**Background**

Carpet layers cut carpet and underlay on their knees, often along skirting boards, by drawing a knife toward the body. Straight-handled knives scrape the knuckles on the floor. Blades dull quickly, and many jobs need only the backing cut and not what lies beneath it. We want a hand-held carpet knife for the trade that takes the slotted blades layers already buy.

**Goals**

- Take the standard double-edged blade: 57 x 19 x 0.4 mm, with a central slot 30 x 6 mm.
- Offer two cutting depths: at least 15 mm of blade beyond the handle's tip for pile and underlay, and 8 to 12 mm for backing alone.
- Keep the fingers off the floor: with the blade's point on the floor and the grip raised 15 degrees, leave at least 40 mm between the floor and the grip at the forefinger, at either depth.
- Let the user change blade or depth within a minute, without tools and with nothing loose except blades.
- Carry at least two spare blades inside.

**Constraints**

- Cutting force: 100 N across the edge at the blade's outer corner, or 100 N along the blade in either direction. Nothing may yield, and the blade may shift no more than 1 mm along its length.
- Length with blade: 220 mm at most. Thickness over everything, ready to cut: 28 mm at most.
- Nothing may stand more than 2 mm above the grip's side while cutting.
- Mass with three blades: 200 g at most.
- Use: indoors, with dust, fibres and adhesive; carried loose in a tool bag. The knife should be easy to spot among offcuts.
- Volume: 50,000 a year.
- Works cost: 4.50 euros at most, with three blades and tooling spread over three years.

# The design

**Getting the knuckles off the floor**

I start with the hand. With a straight handle, the grip raised 15 degrees and the blade's point on the floor, the grip would be only about 13 mm off the floor at the forefinger. So the nose has to turn down. At 36 degrees from the grip, the same pose leaves about 52 mm at the deep setting and 46 mm at the shallow one, against the 40 mm asked for. The thumb goes behind a hump on the nose, and the forefinger lies in a notch under the bend.

The blade stays fixed while cutting. A retracting slider would protect the tool bag better, but it needs a track, a catch and play in a nose that I want thin for trimming at a skirting board. The price is an edge that is bare whenever a blade is fitted, and in a tool bag that cuts whoever reaches in. So the knife comes with a push-on sheath.

The sheath's room reaches 19.4 mm past the handle's tip, where the blade projects 17.6 mm at most, so it covers the blade at either depth. It holds by wedging on the nose, whose flanks slope by 0.14 to 0.19 under it. Friction must therefore exceed 0.19. Polypropylene on the coat, at about 0.25, would leave little to spare; I mould the sheath in polyurethane rubber (TPU), of which I expect at least 0.4. Inside and out it widens toward its open end, so a plain two-part mould makes it.

**One screw for the blade and the store**

The knife needs a blade clamp and a closed store for spares. One layout is a single body with a small clamp plate at the nose and a separate lid in the grip. That means two fastenings and two things to open. I choose two full-length halves held by one screw, so that one opening bares both the working blade and the spares.

The screw could pass through the blade's slot, where it would pinch best. But at the slot's middle each half is only about 4.6 mm thick, which is too little thread for an M6. At the bend each half is 9.3 mm thick, so the stud reaches 9 mm into the base, 1.5 diameters, and stays inside the far face. The cost is that the screw sits some 65 mm behind the blade's mouth.

At 1 N m of hand torque the screw pulls about 1 / (0.2 x 0.006) = 830 N; I use 800 N. Much of that goes into the rims of the halves. I estimate that only about 125 N reaches the blade, still to be tested. At a friction coefficient of 0.15 on two faces, that holds 2 x 0.15 x 125 = 38 N, far short of 100 N. Friction therefore can't be what holds the blade.

**Positive stops at two depths**

A rib on the base passes through the blade's slot. It is 5.92 mm wide in the 6 mm slot, with straight flanks 16.1 mm long. In the deep position a 100 N cut, 4 mm from the blade's end, acts 20.5 mm ahead of those flanks, so the rib reacts with 100 x 20.5 / 16.1 = 127 N at the rear and 227 N at the front.

A rib as long as the slot would fix one depth. I make it 22 mm long, 8 mm shorter than the slot, so the blade can lie in two places with one end of the slot against the rib. Something must block the other direction. A small crank under the blade does it. Turned back, its peg stands behind the blade's tail; turned forward, it stands in the rear end of the slot. It meets a cast post at each end of its half turn.

The peg leaves about 0.38 mm of play, and the crank's eye adds 0.1 mm. That room takes up the scatter of castings and bought blades. A load of 100 N on the peg, 3.4 mm above the crank's seat, lifts the pivot pin with about 45 N and bends the crank's arm to about 110 MPa at the peg's foot, with 15 MPa of tension added. Die-cast zinc yields near 220 MPa, so the foot carries that. If the crank tips, the pin's head presses on it with 340 / 10.4 = 33 N. That makes about 160 MPa at the foot and, as the eye leaves only 2.2 mm of the arm's width, 200 MPa there. This is too close to yield: the arm must be wider at the eye, and needs a load test.

An O-ring of 1 mm cord, squeezed into 0.8 mm under the pivot pin's head, keeps the crank at its post while the blade is off. The pin has a shoulder that seats on the base, so pressing it home can't clamp the crank.

**Opening without losing anything**

The cover stays on the screw and swivels about it. Cross walls on the cover reach 1.6 mm into the base, and the blade rib stands 1.4 mm into the cover. Three turns of M6 lift the cover 3 mm, which clears both. A clip in a groove of the stud carries a washer that lifts the cover, and a wave washer keeps it square against the head. On closing, the cover meets a lug of the base in the thumb hump, and chamfers on the cross walls guide it down.

To turn the screw by hand I compare a round knob with a wing. A 20 mm knob needs a hard pinch to give 1 N m. A wing 20.4 mm wide needs only 1 / 0.0204 = 49 N on each edge, but a fixed one would stand in the palm's way. So the wing is a half ring that folds down round the screw's head. The head sits in a pocket, and its top is 1.6 mm above the grip's side. Small O-rings at the hinge hold the ring where it is put. A coin slot is there for a stuck screw.

**Castings that close as cast**

Glass-filled nylon halves would be cheaper, but they are roughly a ninth as stiff as aluminium, and the thin nose already loses most of the screw's pull to flexing. Zinc is about 2.4 times as dense as aluminium, and halves of it would break the mass limit. I use die-cast A380 with walls of about 2.2 mm, thicker at the neck's sides, hollow in grip and neck.

At 50,000 a year and 4.50 euros, pressure die casting suits both halves, with only holes drilled and the thread tapped in the base. I don't machine the joint faces. The cover's face is cast with a camber of 0.5 degrees across the grip and 0.3 degrees along the nose, and a low jaw at the mouth. It bears first on the spine and the blade, and the screw then draws the belly shut. Everything inside draws straight out of the die. The outside is powder coated red, to be found among offcuts; joint faces, inside and thread stay bare.

The crank, screw head and ring are zinc die castings. The head is cast round the hexagon of a cold-headed steel stud, which saves a joining step, and the two are nickel plated as one. The pivot pin is cold headed too, so one die sets the length of its journal. Blades, grooved hinge pins, O-rings, washers and clip are bought in standard sizes.

**Putting it together**

The ring goes on the head, with an O-ring behind each knuckle, and two hinge pins are driven in. The screw passes through the cover, and the wave washer, lifting washer and clip go on from inside. In the base, the crank and its O-ring are laid in place and the pivot pin is pressed down to its shoulder. Two spares go on the storage rib and the working blade on the nose rib. The cover is set on, the screw run in and the ring folded. Last, the sheath is pushed over the nose.

**Check against the brief**

- Blade: met; the seat, rib and crank are sized on the standard blade.
- Depths: met. The blade projects 17.2 to 17.6 mm deep and 9.6 to 10.1 mm shallow, play included.
- Grip off the floor at the forefinger: met, 46 mm at the worse depth.
- Change within a minute: to be tested. It takes three turns, no tools, and only blades come loose; the sheath is off already, as for cutting, but is then loose too: it needs a tether, or the buyer's word that it may be.
- Spares: met, two carried, with room for five.
- 100 N: not met yet. To stay under A380's yield of about 160 MPa, the blade's 0.4 mm edge needs 227 / (0.4 x 160) = 3.5 mm of the rib's flank; tilted in its play, it bears on far less and dents the rib, as it does the round peg. Both need hard steel faces, which aren't in the model. The crank's arm is sound on paper at the peg's foot, but it must be wider at the eye, and it and the pin's press fit need a load test.
- Shift along the blade: not shown. At nominal sizes it is about 0.75 mm before any denting: 0.48 mm of play, and up to 0.27 mm if the crank tips until it meets the pin's head. The 0.35 mm of scatter that the peg allows for could make that 1.1 mm, so castings and blades need closer limits, or the crank a firmer hold.
- Length: met, about 198 mm. Thickness: met, about 24.7 mm over the ring's knuckles.
- Height above the grip's side: met, about 1.7 mm at the ring's knuckles.
- Mass: met, 184 g, of which the sheath is 11 g.
- Tool bag: to be tested. The sheath covers the blade with 19.4 - 17.6 = 1.8 mm to spare at its end, and needs a friction of 0.19 against the 0.4 I expect; its hold on the nose has to be tried in a full bag. Once it touches the flanks it can go only about 0.7 mm further before the nose meets the end of its room. That squeezes it by as little as 0.7 x 0.14 = 0.1 mm a side, so one moulded wide could sit loose; its room for the nose must be made longer. If the sheath is lost, the edge is bare and the layer has to put the blade in the store first. Easy to spot: met, by the red coat. Dust, fibres and adhesive: to be tested, since nothing is sealed.
- Cost: not shown; parts, tools and assembly have still to be costed. As-cast joint faces, the cast-on head and standard bought parts serve it; the sheath adds a moulding and its tool.

I accept some weak spots. The pinch is low: holding 100 N by friction would take over 330 N, so a hard push slides the blade through its play. Two spares in a store for five can rattle. A blade laid at the wrong depth rests on the peg 1.4 mm off its seat; it rocks visibly, but screwing the cover down on it could crack it. That one I can't leave, since a broken blade cuts: closing the knife must not be able to crack a misplaced blade, and that need is missed. Room in the cover for the raised blade won't do, because the cover's cross walls there also keep a rightly laid blade from riding up over the peg. What has to be worked out is a peg that sinks under a misplaced blade and still stands firm against 100 N along a right one. A coin or other tool can overtighten the screw, and I estimate that the cover yields near 3 N m. That stays open: the cover must be thicker under the head, or the head lose its slots.

The model that follows doesn't have this safeguard for a misplaced blade, and I won't release the knife without it.

design.py (build123d, millimetres) builds the pieces and their assembly, and ends with product, the parts list, where each made piece names the folder of its shop programs. Its other words: bodies: what moves as one, the first standing still; joins: how the copies of a body hold; joints: a tree, each at 0 in the pose drawn; after: joints that move first; holds_by: the pair that keeps a setting, or hand, or load; flexible: thin and springy; stops: copies that meet at the end of a range; couples: gears, screws, belts and cables; order: each copy with the way it comes from, and how far; show: about six seconds of the product at work; stands: false if it is held, hung or bolted down; comes_out: pulls right out; yearly: how many are made in a year; spec: the ratings, loads, sizes and flows of such a product; turn: leaves its place by turning; tolerances: datums, sizes and fits that matter, by piece.

FILE: design.py
"""Carpet knife: two die-cast halves pinch a slotted blade under a captive folding-ring thumb screw."""
from functools import cache
from math import cos, radians, sin, tan

from build123d import *

# The halves' origin is the screw's axis on their joint face: x runs along the grip, z toward the screw head.

GRIP_ANGLE, NOSE_ANGLE, RING_ANGLE = 17, 36, 32
SCREW_HEIGHT = 75.6
NOSE = Rot(0, 0, NOSE_ANGLE)  # the nose's own frame: x along the blade

# Blade: standard slotted carpet blade, bought
BLADE_L, BLADE_W, BLADE_T = 57, 19, 0.4
SLOT_L, SLOT_W = 30, 6  # centred in the blade
BEVEL_W = 1.2
END_W, CORNER_RELIEF, CORNER_R = 12.5, 0.7, 2
BLADE_X, BLADE_Y = -54.7, 2.4  # its middle in the nose, at the deep setting
DEPTH_TRAVEL = 8  # from the deep to the shallow setting

# Outer form: at each level, how far the side has rolled in from the outline
HALF = 11.5  # half the grip's thickness
LEVELS = (0, 3.5, 7, 9, 10.3, 11.1, HALF)
SPINE = (0, 0.2, 0.9, 1.7, 2.6, 4.4, 5.5)  # crowned, then bevelled
BELLY = (0, 0.4, 1.5, 2.9, 4.3, 6, 8)  # round
KNEE = 4  # the level at which the bevel starts
# Corners of the outline, clockwise: x, y, radius, roll; all but the grip's in the nose's frame
THROAT = [(-11, -14.5, 3.5, SPINE), (-16, -17, 5, SPINE)]
TIP = [(-58.5, -12.5, 2, SPINE), (-67.3, 0.5, 9, SPINE), (-55, 20, 2, SPINE)]
THUMB_STOP = [(-31, 25.3, 5.5, SPINE), (-25.3, 15.5, 3, SPINE)]
BACK = [(0, 20, 28, SPINE), (62, 20.2, 800, SPINE), (107, 18, 25, SPINE)]
BUTT = [(118.5, 13, 7.5, SPINE), (126, -13.5, 3, SPINE)]
UNDERSIDE = [(114.5, -20.5, 5, BELLY), (107.5, -17.5, 8, BELLY), (79, -16.5, 120, BELLY), (49, -22, 120, BELLY),
             (28.5, -21, 8, BELLY), (21.5, -16.5, 5, BELLY), (3, -16.5, 7, SPINE)]
GRIP = BACK + BUTT + UNDERSIDE
FLANK, FLANK_X, FLANK_R = 9.3, 5, 380  # the nose's side is an arc, thickest at FLANK_X
RAMP = [(-4, 28), (-90, 10), (-70, -75), (13, -28), (16.5, 5.5)]  # steps down from the grip to the nose
RAMP_DRAFT, RAMP_R = 30, 7
CHEEK_Y, CHEEK_SLOPE, CHEEK_ARC = 11.5, 20, [(-72, 2.4), (-25, 7.7), (25, 11.6)]  # the facet that runs up the thumb stop
CREASE_R, EDGE_R, SHARP = 6, 1, 38  # edges that turn by more than SHARP degrees are rounded
GROOVE_W, GROOVE_DEPTH = 1.1, 0.35
UPPER_GROOVE = [(18, 25), (18, 10.5), (25.5, 3), (39.5, 3), (44, 7.5), (103, 7.5), (107.5, 3), (130, 3)]
LOWER_GROOVE = [(42, -25), (42, -11), (46.5, -6.5), (97.5, -6.5), (102, -11), (102, -25)]
LUG = [(-65, 16.5), (-42, 16.5), (-33.5, 30), (-65, 30)]  # this part of the thumb stop belongs to the base, and stops the cover's swivel
LUG_R, LUG_PLAY = 1.2, 0.25

# Inside of the halves
WALL, ROOT_R, FOOT_R, DRAFT, CORE_DRAFT = 2.2, 0.8, 0.6, 2, 3
# The cover's joint face is cambered: it rests on the spine and, with its jaw, on the blade. The screw draws the belly shut, which
# springs the nose by 0.5 and keeps the jaw on the blade at the mouth
CAMBER, CAMBER_Y = 0.5, 21  # degrees, about a line along the spine
JAW_X, JAW_L, JAW_H = -58, 9, 0.15  # from its rear edge out past the mouth
TOE_IN = 0.3  # degrees by which the nose falls away behind the jaw
# The hollow lies a wall inside these corners: the neck's side walls are thick, to carry the screw's bending
ROOM_NOSE = [(-54, -13.2, 5, SPINE), (-54, 13.4, 5, SPINE)]
ROOM_GRIP = [(0.5, 16, 20, SPINE), (16, 16.5, 15, SPINE), (30, 20, 15, SPINE), *GRIP[1:-2], (19, -13, 5, SPINE), (3, -11.5, 12, SPINE)]
SEAT_DEPTH, SEAT_PLAY = BLADE_T, 0.3
RIB_W, RIB_H, RIB_PLAY = SLOT_W - 0.08, 1.4, 0.3  # its width at the seat
RIB_L, RIB_X = SLOT_L - DEPTH_TRAVEL, BLADE_X + DEPTH_TRAVEL / 2
RIB_CORE_L, RIB_CORE_W, RIB_CORE_DEPTH = 10, 2.8, 4.4  # hollows the rib's thick rear end
BOSS_D, LEAD_IN_D = 12, 6.6
SPARES, STORE_X, STORE_DEPTH = 2, 66, 4.2  # room for a pack of five
STORE_RIB_W, STORE_RIB_T, STORE_RIB_SUNK = 4.6, 1.6, 0.25
RESTS_X = [STORE_X + side * (SLOT_L - SLOT_W) / 2 for side in (-1, 1)]
TONGUES_X, TONGUE_H, TONGUE_ROOT = (STORE_X - 23, STORE_X + 23), 1.6, 0.4
TONGUE_PLAY, TONGUE_LEAD = 0.15, 1.2
HEEL_X = 112  # a cross wall
POCKET_D, POCKET_FLOOR = 19.8, 7  # sinks the screw's flange
BRIDGE, BRIDGE_L, BRIDGE_R = POCKET_FLOOR - 2.8, 25, 0.5  # underside of the cover at the screw

# Depth stop: a crank under the blade. Turned back, its peg stands behind the blade's tail; turned forward, in the slot's rear end
STOP_X = RIB_X + (BLADE_L + SLOT_L) / 4
PEG_D, PEG_TOP, PEG_PLAY = 4, 1, 0.35  # the play takes up the scatter of castings and blade
THROW = BLADE_X + BLADE_L / 2 + PEG_PLAY + PEG_D / 2 - STOP_X
ARM_W, ARM_T, ARM_HOLE_D, STOP_SEAT = 5.4, 1.2, 3.2, 3.6
POST_D, POST_H = 2.4, 1.5  # the arm meets a post at either end of its half turn
PAD_LEDGE, PAD_R = POST_D + 0.8, 0.5  # the pad reaches so far past the arm's side, to carry the posts
STOP_RING_CORD, STOP_RING_GAP = 1, 0.8  # an O-ring, squeezed between the arm and the pin's head, keeps the arm at its post
JOURNAL_D, JOURNAL_L = 3, ARM_T + STOP_RING_GAP  # the pin's shoulder seats on the pad, so its head can't clamp the arm
STOP_PIN_D, STOP_PIN_L, STOP_PIN_LEAD = 2, 2.3, 0.25
KNURL_D = STOP_PIN_D + 0.1  # straight knurl, 2.2 over its crests, drawn at its mean diameter
STOP_PIN_HEAD_D, STOP_PIN_HEAD_H, STOP_HOLE_DEPTH = 5.2, 0.8, 2.7
DRIVEN = 0.01  # a grooved pin's narrow ridges, squeezed in its hole, are as tight as so much all round
RAILS_X = (-43, STOP_X)  # cross walls that keep the blade's tail in its plane

# Thumb screw, in the cover's heights
THREAD_D, PITCH, CLEARANCE_D = 6, 1, 6.25  # M6-6e, under the shank's size, with room for plating
SHANK_D, STUD_TIP = 6, -9  # the shank is ground to h7 after its groove is rolled
HEX_AF, HEX_Z, HEX_H = 8, 7.9, 1.8  # keys the stud in the head
SHOULDER_D, SHOULDER_H = 12, 0.3
FLANGE_D, FLANGE_TOP, HEAD_TOP, OCTAGON_AF = 18.6, 10, 13.1, 13.6
COIN_W, COIN_DEPTH, CROSS_L, CROSS_W, CROSS_DEPTH = 2, 1.7, 5.6, 1.3, 2.5
WAVE_ID, WAVE_OD, WAVE_T, WAVE_H = 6.2, 11, 0.15, 0.6  # 0.9 high when free; holds the loosened cover square against the head
WASHER_ID, WASHER_OD, WASHER_T = 6.06, 12, 0.5  # DIN 988 6 x 12 x 0.5
CLIP_ID, CLIP_OD, CLIP_T, CLIP_LAND = 5, 11, 0.7, 1.2  # DIN 6799 5
WASHER_Z = BRIDGE - WAVE_H - WASHER_T
CLIP_Z, CLIP_GROOVE_W = WASHER_Z - CLIP_T, CLIP_T + 0.05
LAND_Z = WASHER_Z - CLIP_GROOVE_W - CLIP_LAND
THREAD_START = LAND_Z - 0.6

# Folding ring
RING_R, RING_W, RING_T, RING_AF, RING_CORNER_R = 13.2, 20.4, 2.7, 15, 3
LIP_X, LIP_STEP = 11.2, 0.5
KNUCKLE_D, KNUCKLE_IN, KNUCKLE_OUT = 3.6, 7.35, 10.3
NIB_R, NIB_T = 2.15, 0.8
HINGE_Z = FLANGE_TOP + RING_T / 2
PIN_D, PIN_L, PIN_OUT = 2, 6, 10.2  # ISO 8745: its grooved half, 2.08 over the ridges, is fast in the knuckle, its plain half turns in the head
PIN_SEAT_D, PIN_SEAT_END = PIN_D + 0.1, 3.5
O_RING_CORD, O_RING_GAP = 0.6, 0.5  # squeezed between knuckle and head, it keeps the ring where it is put

# Sheath, in the nose's frame: it wedges on the nose's flanks, and clears the nose's outline and the blade
SHEATH, SHEATH_R = [(-46, 25.2), (-88, 15.6), (-88, -10.8), (-46, -16.8)], 4
SHEATH_SIDE = [(-40, 8.7), (-68, 4.4), (-90, 3.1)]  # half its thickness along the blade
SHEATH_ROOM = [(-40, 24), (-55.5, 20.6), (-68, 0.5), (-58.9, -13), (-40, -15)]
SHEATH_SLOT_X, SHEATH_SLOT_L, SHEATH_SLOT_W, SHEATH_SLOT_H = -56, 29, BLADE_W + 2, 2.2  # at its wide end, inside the room


def contour(corners, level, wall):
    """The outline at one level, a wall further in."""
    points, radii = [], []
    for k, (point, radius, roll) in enumerate(corners):
        a, b = (point - corners[k - 1][0]).normalized(), (corners[(k + 1) % len(corners)][0] - point).normalized()
        points.append(point + (a + b).cross(Vector(0, 0, 1)) * (roll[level] + wall) / (1 + a.dot(b)))
        radii.append(radius - wall if a.cross(b).Z < 0 else radius)
    with BuildSketch(Plane.XY.offset(LEVELS[level] * (HALF - wall) / HALF)) as section:
        with BuildLine():
            FilletPolyline(points, radius=radii, close=True)
        make_face()
    return section.sketch.face()


def outline(nose, grip):
    return [(Vector(x, y).rotate(Axis.Z, NOSE_ANGLE), *rest) for x, y, *rest in nose] + [(Vector(x, y), *rest) for x, y, *rest in grip]


def crowned(corners, wall=0):
    """The outline lofted up to the grip's flat side, with the nose thinned toward its tip."""
    sections = [contour(corners, level, wall) for level in range(len(LEVELS))]
    with BuildPart() as scoop:
        with BuildSketch(Plane.XY.offset(HALF + 1)) as step:
            Polygon(*RAMP, align=None)
            fillet(step.vertices().sort_by(Axis.X)[-1], RAMP_R)
        extrude(amount=-HALF, taper=RAMP_DRAFT)
        with BuildSketch(Plane.XZ.rotated((0, 0, NOSE_ANGLE))):
            with Locations((FLANK_X, FLANK - FLANK_R)):
                Circle(FLANK_R)
        extrude(amount=60, both=True, mode=Mode.SUBTRACT)
    with BuildPart() as body:
        loft(sections[:KNEE + 1])
        loft(sections[KNEE:])
        add(Pos(wall * tan(radians(RAMP_DRAFT)), 0, -wall) * scoop.part, mode=Mode.SUBTRACT)
    return body.part


def creases(part, least, most=180):
    """Edges off the joint face at which two faces meet at an angle between least and most."""
    faces = {}
    for face in part.faces():
        for edge in face.edges():
            faces.setdefault(edge, []).append(face)
    return ShapeList(e for e, f in faces.items() if (e @ 0.5).Z > 0.25 and least < f[0].normal_at(e @ 0.5).get_angle(f[-1].normal_at(e @ 0.5)) < most)


@cache
def shell():
    """The outer form of one half, with its styling grooves."""
    with BuildPart() as cheek:
        with BuildSketch(Plane.XZ.offset(-CHEEK_Y)):
            with BuildLine():
                ThreePointArc(*CHEEK_ARC)
                Polyline(CHEEK_ARC[2], (CHEEK_ARC[2][0], 2 * HALF), (CHEEK_ARC[0][0], 2 * HALF), CHEEK_ARC[0])
            make_face()
        extrude(amount=18, dir=(0, 1, -tan(radians(CHEEK_SLOPE))), both=True)
    plain = crowned(outline(THROAT + TIP + THUMB_STOP, GRIP))
    with BuildPart() as body:
        add(plain)
        add(NOSE * cheek.part, mode=Mode.SUBTRACT)
        fillet(creases(body.part, CHEEK_SLOPE - 3, CHEEK_SLOPE + 3).filter_by(lambda e: (e @ 0.5).X < 0), CREASE_R)
        fillet(creases(body.part, SHARP), EDGE_R)
        for path, inward in ((UPPER_GROOVE, (-1, -1, -1)), (LOWER_GROOVE, (0, 1, -1))):
            with BuildPart(mode=Mode.SUBTRACT):
                with BuildSketch(Plane.XY.offset(HALF + 1)):
                    with BuildLine():
                        Polyline(*path)
                        offset(amount=GROOVE_W / 2)
                    make_face()
                extrude(amount=-HALF - 2, taper=1)
                add(Pos(Vector(inward) * GROOVE_DEPTH) * plain, mode=Mode.SUBTRACT)
    return body.part


def rib(place, top=0, thick=WALL, length=60):
    """A drafted wall across the hollow, from the level top to its floor."""
    with BuildPart() as wall:
        with BuildSketch(Plane.XY.offset(top)):
            with Locations(place):
                Rectangle(thick, length)
        extrude(amount=HALF, taper=-CORE_DRAFT)
    return wall.part


def room(*walls):
    """The hollow of one half between the front rail, the heel and its other cross walls, with round corners."""
    with BuildPart() as hollow:
        add(crowned(outline(ROOM_NOSE, ROOM_GRIP), WALL))
        add([rib(NOSE * Pos(RAILS_X[0], 0)), rib(Pos(HEEL_X, 0)), *walls], mode=Mode.SUBTRACT)
        fillet(creases(hollow.part, SHARP), ROOT_R)
    return hollow.part


def lug_prism(play, taper):
    with BuildPart() as prism:
        with BuildSketch(NOSE) as patch:
            Polygon(*LUG, align=None)
            fillet(patch.vertices(), LUG_R)
            if play:
                offset(amount=play)
        extrude(amount=FLANK, taper=taper)
    return prism.part


@cache
def cover_outside():
    with BuildPart() as body:
        add(shell())
        add(lug_prism(LUG_PLAY, -DRAFT), mode=Mode.SUBTRACT)
        with BuildSketch(Plane.XY.offset(POCKET_FLOOR)):
            Circle(POCKET_D / 2)
        extrude(amount=HALF - POCKET_FLOOR, taper=-CORE_DRAFT, mode=Mode.SUBTRACT)
        pocket = body.faces(Select.LAST).filter_by(GeomType.PLANE, reverse=True).sort_by_distance((0, 0, POCKET_FLOOR))[0]
        fillet(creases(body.part, SHARP).filter_by(lambda e: e in pocket.edges()), FOOT_R)
    return body.part


@cache
def cover_hollow():
    with BuildPart() as hollow:
        add(room(rib(NOSE * Pos(RAILS_X[1], 0)), *(rib(Pos(x, 0)) for x in TONGUES_X)))
        add(rib(NOSE, BRIDGE, BRIDGE_L), mode=Mode.SUBTRACT)
        fillet(creases(hollow.part, SHARP), BRIDGE_R)
        with BuildSketch(NOSE):  # recess for the blade rib
            with Locations((RIB_X, BLADE_Y)):
                SlotOverall(RIB_L + 2 * RIB_PLAY, RIB_W + 2 * RIB_PLAY)
        extrude(amount=RIB_H + RIB_PLAY, taper=CORE_DRAFT)
        with BuildSketch(Plane.XY.offset(POCKET_FLOOR)):
            Circle(CLEARANCE_D / 2)
        extrude(amount=-POCKET_FLOOR, taper=-CORE_DRAFT)
    return hollow.part


@cache
def cover_camber():
    """What is taken off the cover's joint face: the lesser of two slopes, across the grip and along the nose. The jaw stays."""
    below = (Align.CENTER, Align.CENTER, Align.MAX)
    with BuildPart() as relief:
        with Locations(Pos(0, CAMBER_Y) * Rot(-CAMBER, 0, 0)):
            Box(500, 500, HALF, align=below)
        with Locations(NOSE * Pos(JAW_X, 0, JAW_H) * Rot(0, -TOE_IN, 0)):
            Box(500, 500, HALF, align=below, mode=Mode.INTERSECT)
        with BuildSketch(NOSE * Pos(JAW_X, BLADE_Y)):
            Rectangle(JAW_L, BLADE_W - 2 * BEVEL_W, align=(Align.MAX, Align.CENTER))
        extrude(amount=1, taper=-45, mode=Mode.SUBTRACT)
    return relief.part


@cache
def cover_tongues():
    """The raised middles of the cross walls: their sloped ends steer the cover home, and they keep the spare blades on their rib."""
    rim = contour(outline(ROOM_NOSE, ROOM_GRIP), 0, WALL + TONGUE_PLAY)
    with BuildPart() as tongues:
        with BuildSketch(Plane.XY.offset(TONGUE_ROOT)):
            with Locations([(x, 0) for x in TONGUES_X]):
                Rectangle(WALL, 60)
            add(rim, mode=Mode.INTERSECT)
        extrude(amount=TONGUE_ROOT + TONGUE_H, dir=(0, 0, -1), taper=CORE_DRAFT)
        chamfer(tongues.edges().group_by(Axis.Z)[0].filter_by(lambda e: e.length < 2 * WALL), TONGUE_LEAD)
    return tongues.part


def make_cover():
    with BuildPart() as cover:
        add(cover_outside())
        add(cover_hollow(), mode=Mode.SUBTRACT)
        add(cover_camber(), mode=Mode.SUBTRACT)
        add(cover_tongues())
    return cover.part


@cache
def base_outside():
    return mirror(shell(), Plane.XY)  # the far side is like the near one


@cache
def base_hollow():
    with BuildPart() as hollow:
        pad = NOSE * Pos(STOP_X, BLADE_Y)  # carries the depth stop
        add(room(rib(NOSE), rib(pad, STOP_SEAT), *(rib(Pos(x, 0), STORE_DEPTH) for x in RESTS_X)))
        add(rib(pad * Pos(0, PAD_LEDGE / 2), STOP_SEAT, 2 * THROW + ARM_W, ARM_W + PAD_LEDGE), mode=Mode.SUBTRACT)
        fillet(creases(hollow.part, SHARP), PAD_R)
        with BuildPart():  # blade seat
            with BuildSketch(NOSE):
                with Locations((RIB_X, BLADE_Y)):
                    Rectangle(BLADE_L + DEPTH_TRAVEL + 2 * SEAT_PLAY, BLADE_W + 2 * SEAT_PLAY)
            extrude(amount=SEAT_DEPTH)
            add(shell(), mode=Mode.INTERSECT)
        with BuildSketch(NOSE * Pos(0, 0, SEAT_DEPTH)):  # foot of the blade rib
            with Locations((RIB_X, BLADE_Y)):
                SlotOverall(RIB_L, RIB_W)
        extrude(amount=FLANK, taper=-CORE_DRAFT, mode=Mode.SUBTRACT)
        with BuildSketch():  # screw boss
            Circle(BOSS_D / 2)
        extrude(amount=HALF, taper=-CORE_DRAFT, mode=Mode.SUBTRACT)
        fillet(creases(hollow.part, SHARP).filter_by(lambda e: (e @ 0.5).X < BOSS_D / 2 and (e @ 0.5).Z > ROOT_R), FOOT_R)
        with BuildSketch(pad * Pos(0, 0, STOP_SEAT)):  # the depth stop's two posts
            with Locations([(side * THROW, (ARM_W + POST_D) / 2) for side in (-1, 1)]):
                Circle(POST_D / 2)
        extrude(amount=-POST_H, taper=CORE_DRAFT, mode=Mode.SUBTRACT)
        add(rib(Pos(STORE_X, 0), STORE_RIB_SUNK, SLOT_L - SLOT_W, STORE_RIB_T), mode=Mode.SUBTRACT)  # storage rib, with a cross tab at each end
        add([rib(Pos(x, 0), STORE_RIB_SUNK, STORE_RIB_T, STORE_RIB_W) for x in RESTS_X], mode=Mode.SUBTRACT)
        fillet(creases(hollow.part, SHARP).filter_by(lambda e: (e @ 0.5).X > TONGUES_X[0] and (e @ 0.5).Z > STORE_DEPTH + STORE_RIB_SUNK), FOOT_R)
    return mirror(hollow.part, Plane.XY)


@cache
def base_keys():
    """What stands across the joint: the blade rib, and the lug in the thumb stop."""
    with BuildPart() as keys:
        with BuildSketch(NOSE * Pos(0, 0, -SEAT_DEPTH)):
            with Locations((RIB_X, BLADE_Y)):
                SlotOverall(RIB_L, RIB_W)
        extrude(amount=SEAT_DEPTH + RIB_H, taper=DRAFT)
        chamfer(keys.edges().group_by(Axis.Z)[-1], 0.5)
        add(shell() & lug_prism(0, DRAFT))
    return keys.part


def rib_core():
    with BuildPart() as core:
        with BuildSketch(NOSE * Pos(RIB_X + (RIB_L - RIB_W + RIB_CORE_W - RIB_CORE_L) / 2, BLADE_Y, RIB_H)):
            SlotOverall(RIB_CORE_L, RIB_CORE_W)
        extrude(amount=-RIB_CORE_DEPTH, taper=CORE_DRAFT + 1)
        fillet(core.edges().group_by(Axis.Z)[0], FOOT_R)
    return core.part


def make_base():
    with BuildPart() as base:
        add(base_outside())
        add(base_hollow(), mode=Mode.SUBTRACT)
        add(base_keys())
        add(rib_core(), mode=Mode.SUBTRACT)
        CounterSinkHole(THREAD_D / 2, LEAD_IN_D / 2, HALF, 90)  # tapped M6
        with Locations(NOSE * Pos(STOP_X, BLADE_Y, -STOP_SEAT)):
            Hole(STOP_PIN_D / 2, STOP_HOLE_DEPTH)
    return base.part


def make_stop():
    with BuildPart() as stop:
        with BuildSketch():
            with Locations((THROW / 2, 0)):
                SlotCenterToCenter(THROW, ARM_W)
        extrude(amount=ARM_T, taper=DRAFT)
        with Locations((THROW, 0, ARM_T)):
            Cone(PEG_D / 2, PEG_D / 2 - 0.05, STOP_SEAT + PEG_TOP - ARM_T, align=(Align.CENTER, Align.CENTER, Align.MIN))
        chamfer(stop.edges().sort_by(Axis.Z)[-1], 0.4)
        with BuildSketch():
            Circle(ARM_HOLE_D / 2)
        extrude(amount=ARM_T, taper=-CORE_DRAFT, mode=Mode.SUBTRACT)
    return stop.part


def make_stop_pin():
    """A shoulder pin, its shoulder at z = 0."""
    with BuildPart() as pin:
        with BuildSketch():
            Circle(KNURL_D / 2)
        extrude(amount=-STOP_PIN_L)
        chamfer(pin.edges().sort_by(Axis.Z)[0], STOP_PIN_LEAD)
        with BuildSketch():
            Circle(JOURNAL_D / 2)
        extrude(amount=JOURNAL_L)
        with BuildSketch(Plane.XY.offset(JOURNAL_L)):
            Circle(STOP_PIN_HEAD_D / 2)
        extrude(amount=STOP_PIN_HEAD_H)
        chamfer(pin.edges().sort_by(Axis.Z)[-1], STOP_PIN_LEAD)
    return pin.part

def blade_corner():
    """One corner of the blank, from the end's tab to the edge: x, y, radius."""
    x = BLADE_L / 2
    return [(x, END_W / 2, 0), (x - CORNER_RELIEF, END_W / 2 + 0.3, 0.5), (x - 2 * CORNER_RELIEF, BLADE_W / 2, CORNER_R)]


def make_blade():
    corner = blade_corner()
    end = [(x, -y, r) for x, y, r in corner[::-1]] + corner
    points = end + [(-x, -y, r) for x, y, r in end]
    y, z = BLADE_W / 2, BLADE_T / 2
    with BuildPart() as blade:
        with BuildSketch():
            with BuildLine():
                FilletPolyline([p[:2] for p in points], radius=[p[2] for p in points], close=True)
            make_face()
            SlotOverall(SLOT_L, SLOT_W, mode=Mode.SUBTRACT)
        extrude(amount=z, both=True)
        with BuildSketch(Plane.YZ):  # both edges are ground on both faces
            Polygon((y, 0), (y - BEVEL_W, z), (BEVEL_W - y, z), (-y, 0), (BEVEL_W - y, -z), (y - BEVEL_W, -z), align=None)
        extrude(amount=BLADE_L, both=True, mode=Mode.INTERSECT)
    return blade.part


def make_stud():
    with BuildPart() as stud:
        with BuildSketch(Plane.XY.offset(STUD_TIP)):
            Circle(SHANK_D / 2)
        extrude(amount=HEX_Z - STUD_TIP)
        chamfer(stud.edges().sort_by(Axis.Z)[0], 0.6)
        with BuildSketch(Plane.XY.offset(HEX_Z)):
            RegularPolygon(HEX_AF / 2, 6, major_radius=False)
        extrude(amount=HEX_H)
        with BuildSketch(Plane.XY.offset(WASHER_Z)):  # groove for the clip
            Circle(THREAD_D)
            Circle(CLIP_ID / 2, mode=Mode.SUBTRACT)
        extrude(amount=-CLIP_GROOVE_W, mode=Mode.SUBTRACT)
    return stud.part

@cache
def head_casting():
    """The head as cast, with the stud's room still filled."""
    underside = POCKET_FLOOR + SHOULDER_H
    with BuildPart() as head:
        with BuildSketch(Plane.XY.offset(underside)):
            Circle(FLANGE_D / 2)
        extrude(amount=FLANGE_TOP - underside, taper=DRAFT)
        fillet(head.edges().sort_by(Axis.Z)[-1], 0.4)
        with Locations((0, 0, HINGE_Z)):  # room for the knuckles
            Cylinder(NIB_R + 0.15, RING_W, rotation=(90, 0, 0), mode=Mode.SUBTRACT)
        with BuildSketch(Plane.XY.offset(HEAD_TOP)):
            RegularPolygon(OCTAGON_AF / 2, 8, major_radius=False, rotation=22.5)
        extrude(amount=underside + 1 - HEAD_TOP, taper=-DRAFT)
        fillet(head.edges().group_by(Axis.Z)[-1], 0.3)
        with BuildSketch(Plane.XY.offset(HEAD_TOP)):  # coin slot
            Rectangle(FLANGE_D, COIN_W)
        extrude(amount=-COIN_DEPTH, taper=5, mode=Mode.SUBTRACT)
        with BuildSketch(Plane.XY.offset(HEAD_TOP)):  # cross slot
            Rectangle(CROSS_W, CROSS_L)
        with BuildSketch(Plane.XY.offset(HEAD_TOP - CROSS_DEPTH)):
            Rectangle(CROSS_W - 0.3, CROSS_W)
        loft(mode=Mode.SUBTRACT)
        with BuildSketch(Plane.XY.offset(POCKET_FLOOR)):
            Circle(SHOULDER_D / 2)
        extrude(amount=SHOULDER_H)
    return head.part


def make_head():
    with BuildPart() as head:
        add(head_casting())
        add(make_stud(), mode=Mode.SUBTRACT)
        for side in (-1, 1):
            with BuildSketch(Plane.XZ.offset(side * PIN_SEAT_END)):
                with Locations((0, HINGE_Z)):
                    Circle(PIN_SEAT_D / 2)
            extrude(amount=side * PIN_L, mode=Mode.SUBTRACT)
    return head.part


@cache
def ring_casting():
    """The ring about its hinge axis, y."""
    with BuildPart() as ring:
        with BuildSketch() as plate:
            Circle(RING_R)
            Rectangle(RING_R + 1, RING_W, align=(Align.MIN, Align.CENTER), mode=Mode.INTERSECT)
            fillet(plate.vertices().group_by(Axis.X)[1], RING_CORNER_R)
            RegularPolygon(RING_AF / 2, 8, major_radius=False, rotation=22.5, mode=Mode.SUBTRACT)
        extrude(amount=RING_T / 2, both=True, taper=DRAFT)
        fillet(ring.edges().group_by(Axis.Z)[-1] + ring.edges().group_by(Axis.Z)[0], 0.3)
        with BuildSketch(Plane.XY.offset(RING_T / 2)):  # finger lip
            with Locations((LIP_X, 0)):
                Rectangle(RING_R, RING_W, align=(Align.MIN, Align.CENTER))
        extrude(amount=-LIP_STEP, mode=Mode.SUBTRACT)
        for side in (-1, 1):
            with BuildPart() as knuckle:
                with BuildSketch(Plane.XZ.offset(side * KNUCKLE_IN)):
                    Circle(KNUCKLE_D / 2)
                extrude(amount=side * (KNUCKLE_OUT - KNUCKLE_IN))
                fillet(knuckle.edges().filter_by(GeomType.CIRCLE), 0.3)
                with BuildSketch(Plane.XZ.offset(side * (KNUCKLE_IN + 0.5))):
                    SlotOverall(2 * NIB_R, NIB_T)
                extrude(amount=side * (KNUCKLE_OUT - KNUCKLE_IN - 1))
    return ring.part


def make_ring():
    with BuildPart() as ring:
        add(ring_casting())
        Cylinder(PIN_D / 2, 2 * RING_W, rotation=(90, 0, 0), mode=Mode.SUBTRACT)
    return ring.part


def make_pin():
    """A taper grooved pin, as driven, its grooved end at z = 0."""
    with BuildPart() as pin:
        with BuildSketch(Plane.XZ):
            Polygon((0, 0), ((PIN_D + DRIVEN) / 2, 0), (PIN_D / 2, PIN_L / 2), (PIN_D / 2, PIN_L), (0, PIN_L), align=None)
        revolve(axis=Axis.Z)
        fillet(pin.faces().filter_by(GeomType.PLANE).edges(), 0.25)
    return pin.part


def make_o_ring(bore=PIN_D, cord=O_RING_CORD):
    with BuildPart() as o_ring:
        Torus((bore + cord) / 2, cord / 2)
    return o_ring.part


def make_wave_washer():
    rise = (WAVE_H - WAVE_T) / 2
    turns = [radians(a) for a in range(0, 360, 10)]
    rims = [Edge.make_spline([(d / 2 * cos(a), d / 2 * sin(a), rise + rise * cos(3 * a)) for a in turns], periodic=True) for d in (WAVE_ID, WAVE_OD)]
    with BuildPart() as washer:
        extrude(Face.make_surface_from_curves(*rims), amount=WAVE_T, dir=(0, 0, 1))
    return washer.part


def make_washer():
    with BuildPart() as washer:
        with BuildSketch():
            Circle(WASHER_OD / 2)
            Circle(WASHER_ID / 2, mode=Mode.SUBTRACT)
        extrude(amount=WASHER_T)
    return washer.part


def make_clip():
    with BuildPart() as clip:
        with BuildSketch():
            Circle(CLIP_OD / 2)
            Circle(CLIP_ID / 2, mode=Mode.SUBTRACT)
            Rectangle(CLIP_OD, 0.82 * CLIP_ID, align=(Align.MAX, Align.CENTER), mode=Mode.SUBTRACT)
        extrude(amount=CLIP_T)
    return clip.part


def make_sheath():
    """The sheath in the nose's frame. Inside and out it widens toward its open end."""
    with BuildPart() as inside:
        with BuildSketch():
            Polygon(*SHEATH_ROOM, align=None)
        extrude(amount=HALF, both=True)
        with BuildSketch(Plane.XZ):  # between the nose's two flanks
            with Locations((FLANK_X, FLANK - FLANK_R)):
                Circle(FLANK_R)
            with Locations((FLANK_X, FLANK_R - FLANK)):
                Circle(FLANK_R, mode=Mode.INTERSECT)
        extrude(amount=60, both=True, mode=Mode.INTERSECT)
    with BuildPart() as sheath:
        with BuildSketch() as plan:
            Polygon(*SHEATH, align=None)
            fillet(plan.vertices().group_by(Axis.X)[0], SHEATH_R)
        extrude(amount=HALF, both=True)
        with BuildSketch(Plane.XZ):
            Polygon(*SHEATH_SIDE, *[(x, -z) for x, z in SHEATH_SIDE[::-1]], align=None)
        extrude(amount=60, both=True, mode=Mode.INTERSECT)
        add(inside.part, mode=Mode.SUBTRACT)
        with BuildSketch(Plane.YZ.offset(SHEATH_SLOT_X)):  # room for the blade
            with Locations((BLADE_Y, -BLADE_T / 2)):
                Rectangle(SHEATH_SLOT_W, SHEATH_SLOT_H)
        extrude(amount=-SHEATH_SLOT_L, taper=1, mode=Mode.SUBTRACT)
    return sheath.part


POSE = Pos(0, 0, SCREW_HEIGHT) * Rot(90, 0, 0) * Rot(0, 0, GRIP_ANGLE)
ON_SCREW = POSE * Rot(0, 0, RING_ANGLE)
ON_HINGE = ON_SCREW * Pos(0, 0, HINGE_Z)
ON_BLADE = POSE * NOSE * Pos(BLADE_X, BLADE_Y, BLADE_T / 2 - SEAT_DEPTH)
ON_STOP = POSE * NOSE * Pos(STOP_X, BLADE_Y, -STOP_SEAT)
STORE = POSE * Pos(STORE_X, 0, BLADE_T / 2 - STORE_DEPTH)
ON_PINS = [ON_HINGE * Rot(side * 90, 0, 0) for side in (1, -1)]

if __name__ == "__main__":
    blade, pin, o_ring = make_blade(), make_pin(), make_o_ring()
    assembly = Compound(children=[
        POSE * make_base(),  # Base-1
        POSE * make_cover(),  # Cover-1
        ON_BLADE * blade,  # Blade-1
        *[STORE * Pos(0, 0, k * BLADE_T) * blade for k in range(SPARES)],  # Blade
        ON_STOP * make_stop(),  # Depth stop-1
        ON_STOP * make_stop_pin(),  # Stop pin-1
        ON_STOP * Pos(0, 0, ARM_T + STOP_RING_GAP / 2) * make_o_ring(JOURNAL_D, STOP_RING_CORD),  # Stop friction ring-1
        ON_SCREW * make_head(),  # Screw head-1
        ON_SCREW * make_stud(),  # Screw stud-1
        ON_HINGE * make_ring(),  # Ring-1
        *[place * Pos(0, 0, -PIN_OUT) * pin for place in ON_PINS],  # Hinge pin
        *[place * Pos(0, 0, O_RING_GAP / 2 - KNUCKLE_IN) * o_ring for place in ON_PINS],  # Friction ring
        POSE * Pos(0, 0, BRIDGE - WAVE_H) * make_wave_washer(),  # Wave washer-1
        POSE * Pos(0, 0, WASHER_Z) * make_washer(),  # Lifting washer-1
        POSE * Pos(0, 0, CLIP_Z) * make_clip(),  # Retaining clip-1
        POSE * NOSE * make_sheath(),  # Sheath-1
    ])


def way(frame, x, y, z):
    """A direction of that frame in the product."""
    return (frame * Pos(x, y, z)).position - frame.position


OUT, ALONG_PIN, ALONG_BLADE = way(POSE, 0, 0, 1), way(ON_HINGE, 0, 1, 0), way(ON_BLADE, 1, 0, 0)
OPEN_TURNS, OFF_TURNS, SWIVEL = 3, 10, 163
SHEATH_OFF = 100  # clear of the swivelling cover
OPEN = {"sheath": SHEATH_OFF, "screw": OPEN_TURNS * 360, "swivel": 80}
RED = "#b5303c paint"

product = {
    "name": "Carpet knife",
    "yearly": 50000,
    "pieces": {
        "Base": {"folder": "base", "material": "aluminium A380", "finish": RED,
                 "threads": [{"male": False, "d": THREAD_D, "pitch": PITCH, "from": [0, 0, 0], "to": [0, 0, -FLANK]}]},
        "Cover": {"folder": "cover", "material": "aluminium A380", "finish": RED},
        "Blade": {"bought": f"slotted carpet blade {BLADE_L} x {BLADE_W} x {BLADE_T}, double edged, hardened and honed, 58 HRC", "material": "high-carbon steel",
                  "finish": "blackened steel"},
        "Depth stop": {"folder": "depth_stop", "material": "zinc", "finish": "zinc"},
        "Stop pin": {"folder": "stop_pin", "material": "cold-heading steel C10C", "finish": "zinc steel"},
        "Stop friction ring": {"bought": f"ORING {JOURNAL_D}x{STOP_RING_CORD}", "material": "rubber NBR"},
        "Screw head": {"folder": "screw_head", "material": "zinc", "finish": "nickel"},
        "Screw stud": {"folder": "screw_stud", "material": "bolt steel 23MnB4", "finish": "nickel",
                       "threads": [{"male": True, "d": THREAD_D, "pitch": PITCH, "from": [0, 0, STUD_TIP], "to": [0, 0, THREAD_START]}]},
        "Ring": {"folder": "ring", "material": "zinc", "finish": "nickel"},
        "Hinge pin": {"bought": f"half-length taper grooved pin {PIN_D} x {PIN_L}, stainless, ISO 8745", "material": "stainless steel 303", "finish": "stainless steel"},
        "Friction ring": {"bought": f"ORING {PIN_D}x{O_RING_CORD}", "material": "rubber NBR"},
        "Wave washer": {"bought": f"wave spring washer {WAVE_ID} x {WAVE_OD} x {WAVE_T}, for 6 mm shaft, 25 N", "material": "spring steel",
                        "finish": "bright steel", "flexible": True},
        "Lifting washer": {"bought": "shim ring 6 x 12 x 0.5, steel, DIN 988", "material": "steel strip, cold rolled", "finish": "steel"},
        "Retaining clip": {"bought": f"DIN6799 {CLIP_ID}"},
        "Sheath": {"folder": "sheath", "material": "rubber TPU"},
    },
    "bodies": {
        "base": ["Base-1", "Stop pin-1", "Stop friction ring-1"],
        "depth stop": ["Depth stop-1"],
        "upper spare": ["Blade-3"],
        "lower spare": ["Blade-2"],
        "blade": ["Blade-1"],
        "lifter": ["Lifting washer-1", "Wave washer-1"],
        "cover": ["Cover-1"],
        "screw": ["Screw head-1", "Screw stud-1", "Friction ring-1", "Friction ring-2", "Retaining clip-1"],
        "ring": ["Ring-1", "Hinge pin-1", "Hinge pin-2"],
        "sheath": ["Sheath-1"],
    },
    "joins": [
        ["Screw head-1", "Screw stud-1", "overmould"],  # the zinc is die cast round the stud's hexagon
        *[[f"Hinge pin-{k}", "Ring-1", "press"] for k in (1, 2)],
        ["Stop pin-1", "Base-1", "press"],
    ],
    "joints": [
        # The sheath embraces both halves, so it comes off before the knife is opened
        {"name": "sheath", "type": "slide", "on": "base", "moves": "sheath", "at": ON_BLADE.position, "axis": -ALONG_BLADE, "range": [0, SHEATH_OFF],
         "holds_by": ["Sheath-1", "Base-1"], "comes_out": True},
        # Lift and screw are one M6 thread in the base; the cover rides on the washers, which the clip carries
        {"name": "lift", "type": "slide", "on": "base", "moves": "lifter", "at": POSE.position, "axis": OUT, "range": [0, OFF_TURNS * PITCH],
         "after": {"sheath": SHEATH_OFF}, "comes_out": True},
        {"name": "screw", "type": "hinge", "on": "lifter", "moves": "screw", "at": POSE.position, "axis": OUT, "range": [0, OFF_TURNS * 360],
         "after": {"sheath": SHEATH_OFF}},
        {"name": "ring", "type": "hinge", "on": "screw", "moves": "ring", "at": ON_HINGE.position, "axis": -ALONG_PIN, "range": [0, 180],
         "holds_by": ["Friction ring-1", "Ring-1"]},
        {"name": "swivel", "type": "hinge", "on": "lifter", "moves": "cover", "at": POSE.position, "axis": OUT, "range": [0, SWIVEL],
         "after": {"sheath": SHEATH_OFF, "screw": OPEN_TURNS * 360}, "holds_by": ["Wave washer-1", "Cover-1"]},
        # The blade is lifted off the rib, and laid on again end for end: so it lies DEPTH_TRAVEL further in
        {"name": "depth", "type": "turn-slide", "on": "base", "moves": "blade", "at": (ON_BLADE * Pos(DEPTH_TRAVEL / 2, 0)).position, "axis": OUT,
         "range": {"slide": [0, 10], "turn": [0, 180]}, "after": {**OPEN, "depth.slide": 10}, "comes_out": True},
        {"name": "stop", "type": "hinge", "on": "base", "moves": "depth stop", "at": ON_STOP.position, "axis": -OUT, "range": [0, 180],
         "after": {**OPEN, "depth.slide": 10}, "holds_by": ["Stop friction ring-1", "Depth stop-1"]},
        {"name": "take spare", "type": "slide", "on": "base", "moves": "upper spare", "at": STORE.position, "axis": OUT, "range": [0, 15],
         "after": OPEN, "comes_out": True},
        {"name": "take last spare", "type": "slide", "on": "base", "moves": "lower spare", "at": STORE.position, "axis": OUT, "range": [0, 14],
         "after": {**OPEN, "take spare": 15}, "comes_out": True},
    ],
    "couples": [{"follows": "lift", "drive": "screw", "ratio": PITCH / 360, "between": ["Base-1", "Screw stud-1"]}],
    "stops": [
        {"joint": "ring", "at": 0, "between": ["Ring-1", "Screw head-1"]},
        {"joint": "ring", "at": 180, "between": ["Ring-1", "Screw head-1"]},
        {"joint": "swivel", "at": 0, "between": ["Cover-1", "Base-1"]},  # on the lug, LUG_PLAY past shut
        {"joint": "swivel", "at": SWIVEL, "between": ["Cover-1", "Base-1"]},
        {"joint": "stop", "at": 0, "between": ["Depth stop-1", "Base-1"]},
        {"joint": "stop", "at": 180, "between": ["Depth stop-1", "Base-1"]},
    ],
    "order": [
        {"group": "thumb screw", "steps": [
            {"put": ["Screw stud-1"]},
            {"put": ["Screw head-1"], "from": OUT, "travel": 10},  # it is cast in place on the stud
            {"put": ["Ring-1"], "from": OUT, "travel": 10},
            {"put": ["Friction ring-1", "Friction ring-2"], "from": OUT, "travel": 10},
            {"put": ["Hinge pin-1"], "from": ALONG_PIN, "travel": 10},
            {"put": ["Hinge pin-2"], "from": -ALONG_PIN, "travel": 10}]},
        {"group": "cover", "steps": [
            {"put": ["Cover-1"]},
            {"put": ["@thumb screw"], "from": OUT, "travel": 30},
            {"put": ["Wave washer-1"], "from": -OUT, "travel": 20},
            {"put": ["Lifting washer-1"], "from": -OUT, "travel": 20},
            {"put": ["Retaining clip-1"], "path": [way(POSE, 10, 0, 0), -OUT * 20]}]},
        {"put": ["Base-1"]},
        {"put": ["Depth stop-1"], "from": OUT, "travel": 10},
        {"put": ["Stop friction ring-1"], "from": OUT, "travel": 10},
        {"put": ["Stop pin-1"], "from": OUT, "travel": 10},
        {"put": ["Blade-2"], "from": OUT, "travel": 15},
        {"put": ["Blade-3"], "from": OUT, "travel": 15},
        {"put": ["Blade-1"], "from": OUT, "travel": 15},
        {"put": ["@cover"], "from": OUT, "travel": 25},  # the screw is turned in over the last 10 mm
        {"put": ["Sheath-1"], "from": -ALONG_BLADE, "travel": SHEATH_OFF},
    ],
    "show": [
        {"move": {"sheath": SHEATH_OFF}, "seconds": 0.6},
        {"move": {"ring": 90}, "seconds": 0.4},
        {"move": {"screw": OPEN["screw"]}, "seconds": 1},
        {"move": {"swivel": OPEN["swivel"]}, "seconds": 0.7},
        {"move": {"depth.slide": 10}, "seconds": 0.4},
        {"move": {"depth.turn": 180, "stop": 180}, "seconds": 0.9},
        {"move": {"depth.slide": 0}, "seconds": 0.4},
        {"move": {"swivel": 0}, "seconds": 0.7},
        {"move": {"screw": 0}, "seconds": 1},
        {"move": {"ring": 0}, "seconds": 0.4},
        {"move": {"sheath": 0}, "seconds": 0.6},
    ],
    "stands": False,
    "tolerances": {
        "Screw stud": {"features": [{"at": [0, 0, (WASHER_Z + HEX_Z) / 2], "d": SHANK_D, "size": "h7"}]},
        "Stop pin": {"datums": [[JOURNAL_D / 2 - 0.1, 0, 0]],
                     "features": [{"at": [(JOURNAL_D + STOP_RING_CORD) / 2, 0, JOURNAL_L], "place": 0.07}]},
    },
    "spec": {
        "grams": 184,
        "work": [{"drive": "screw", "by": "hand", "out": "lift", "travel": OFF_TURNS * PITCH, "newtons": 800}],
        "loads": [{"on": "Blade-1", "newtons": 100, "way": way(ON_BLADE, 0, 1, 0), "at": (ON_BLADE * Pos(4 - BLADE_L / 2, BEVEL_W - BLADE_W / 2)).position},
                  {"on": "Blade-1", "newtons": 100, "way": ALONG_BLADE, "at": (ON_BLADE * Pos(-BLADE_L / 2, 0)).position},
                  {"joint": "screw", "newton_metres": 1}],
    },
}
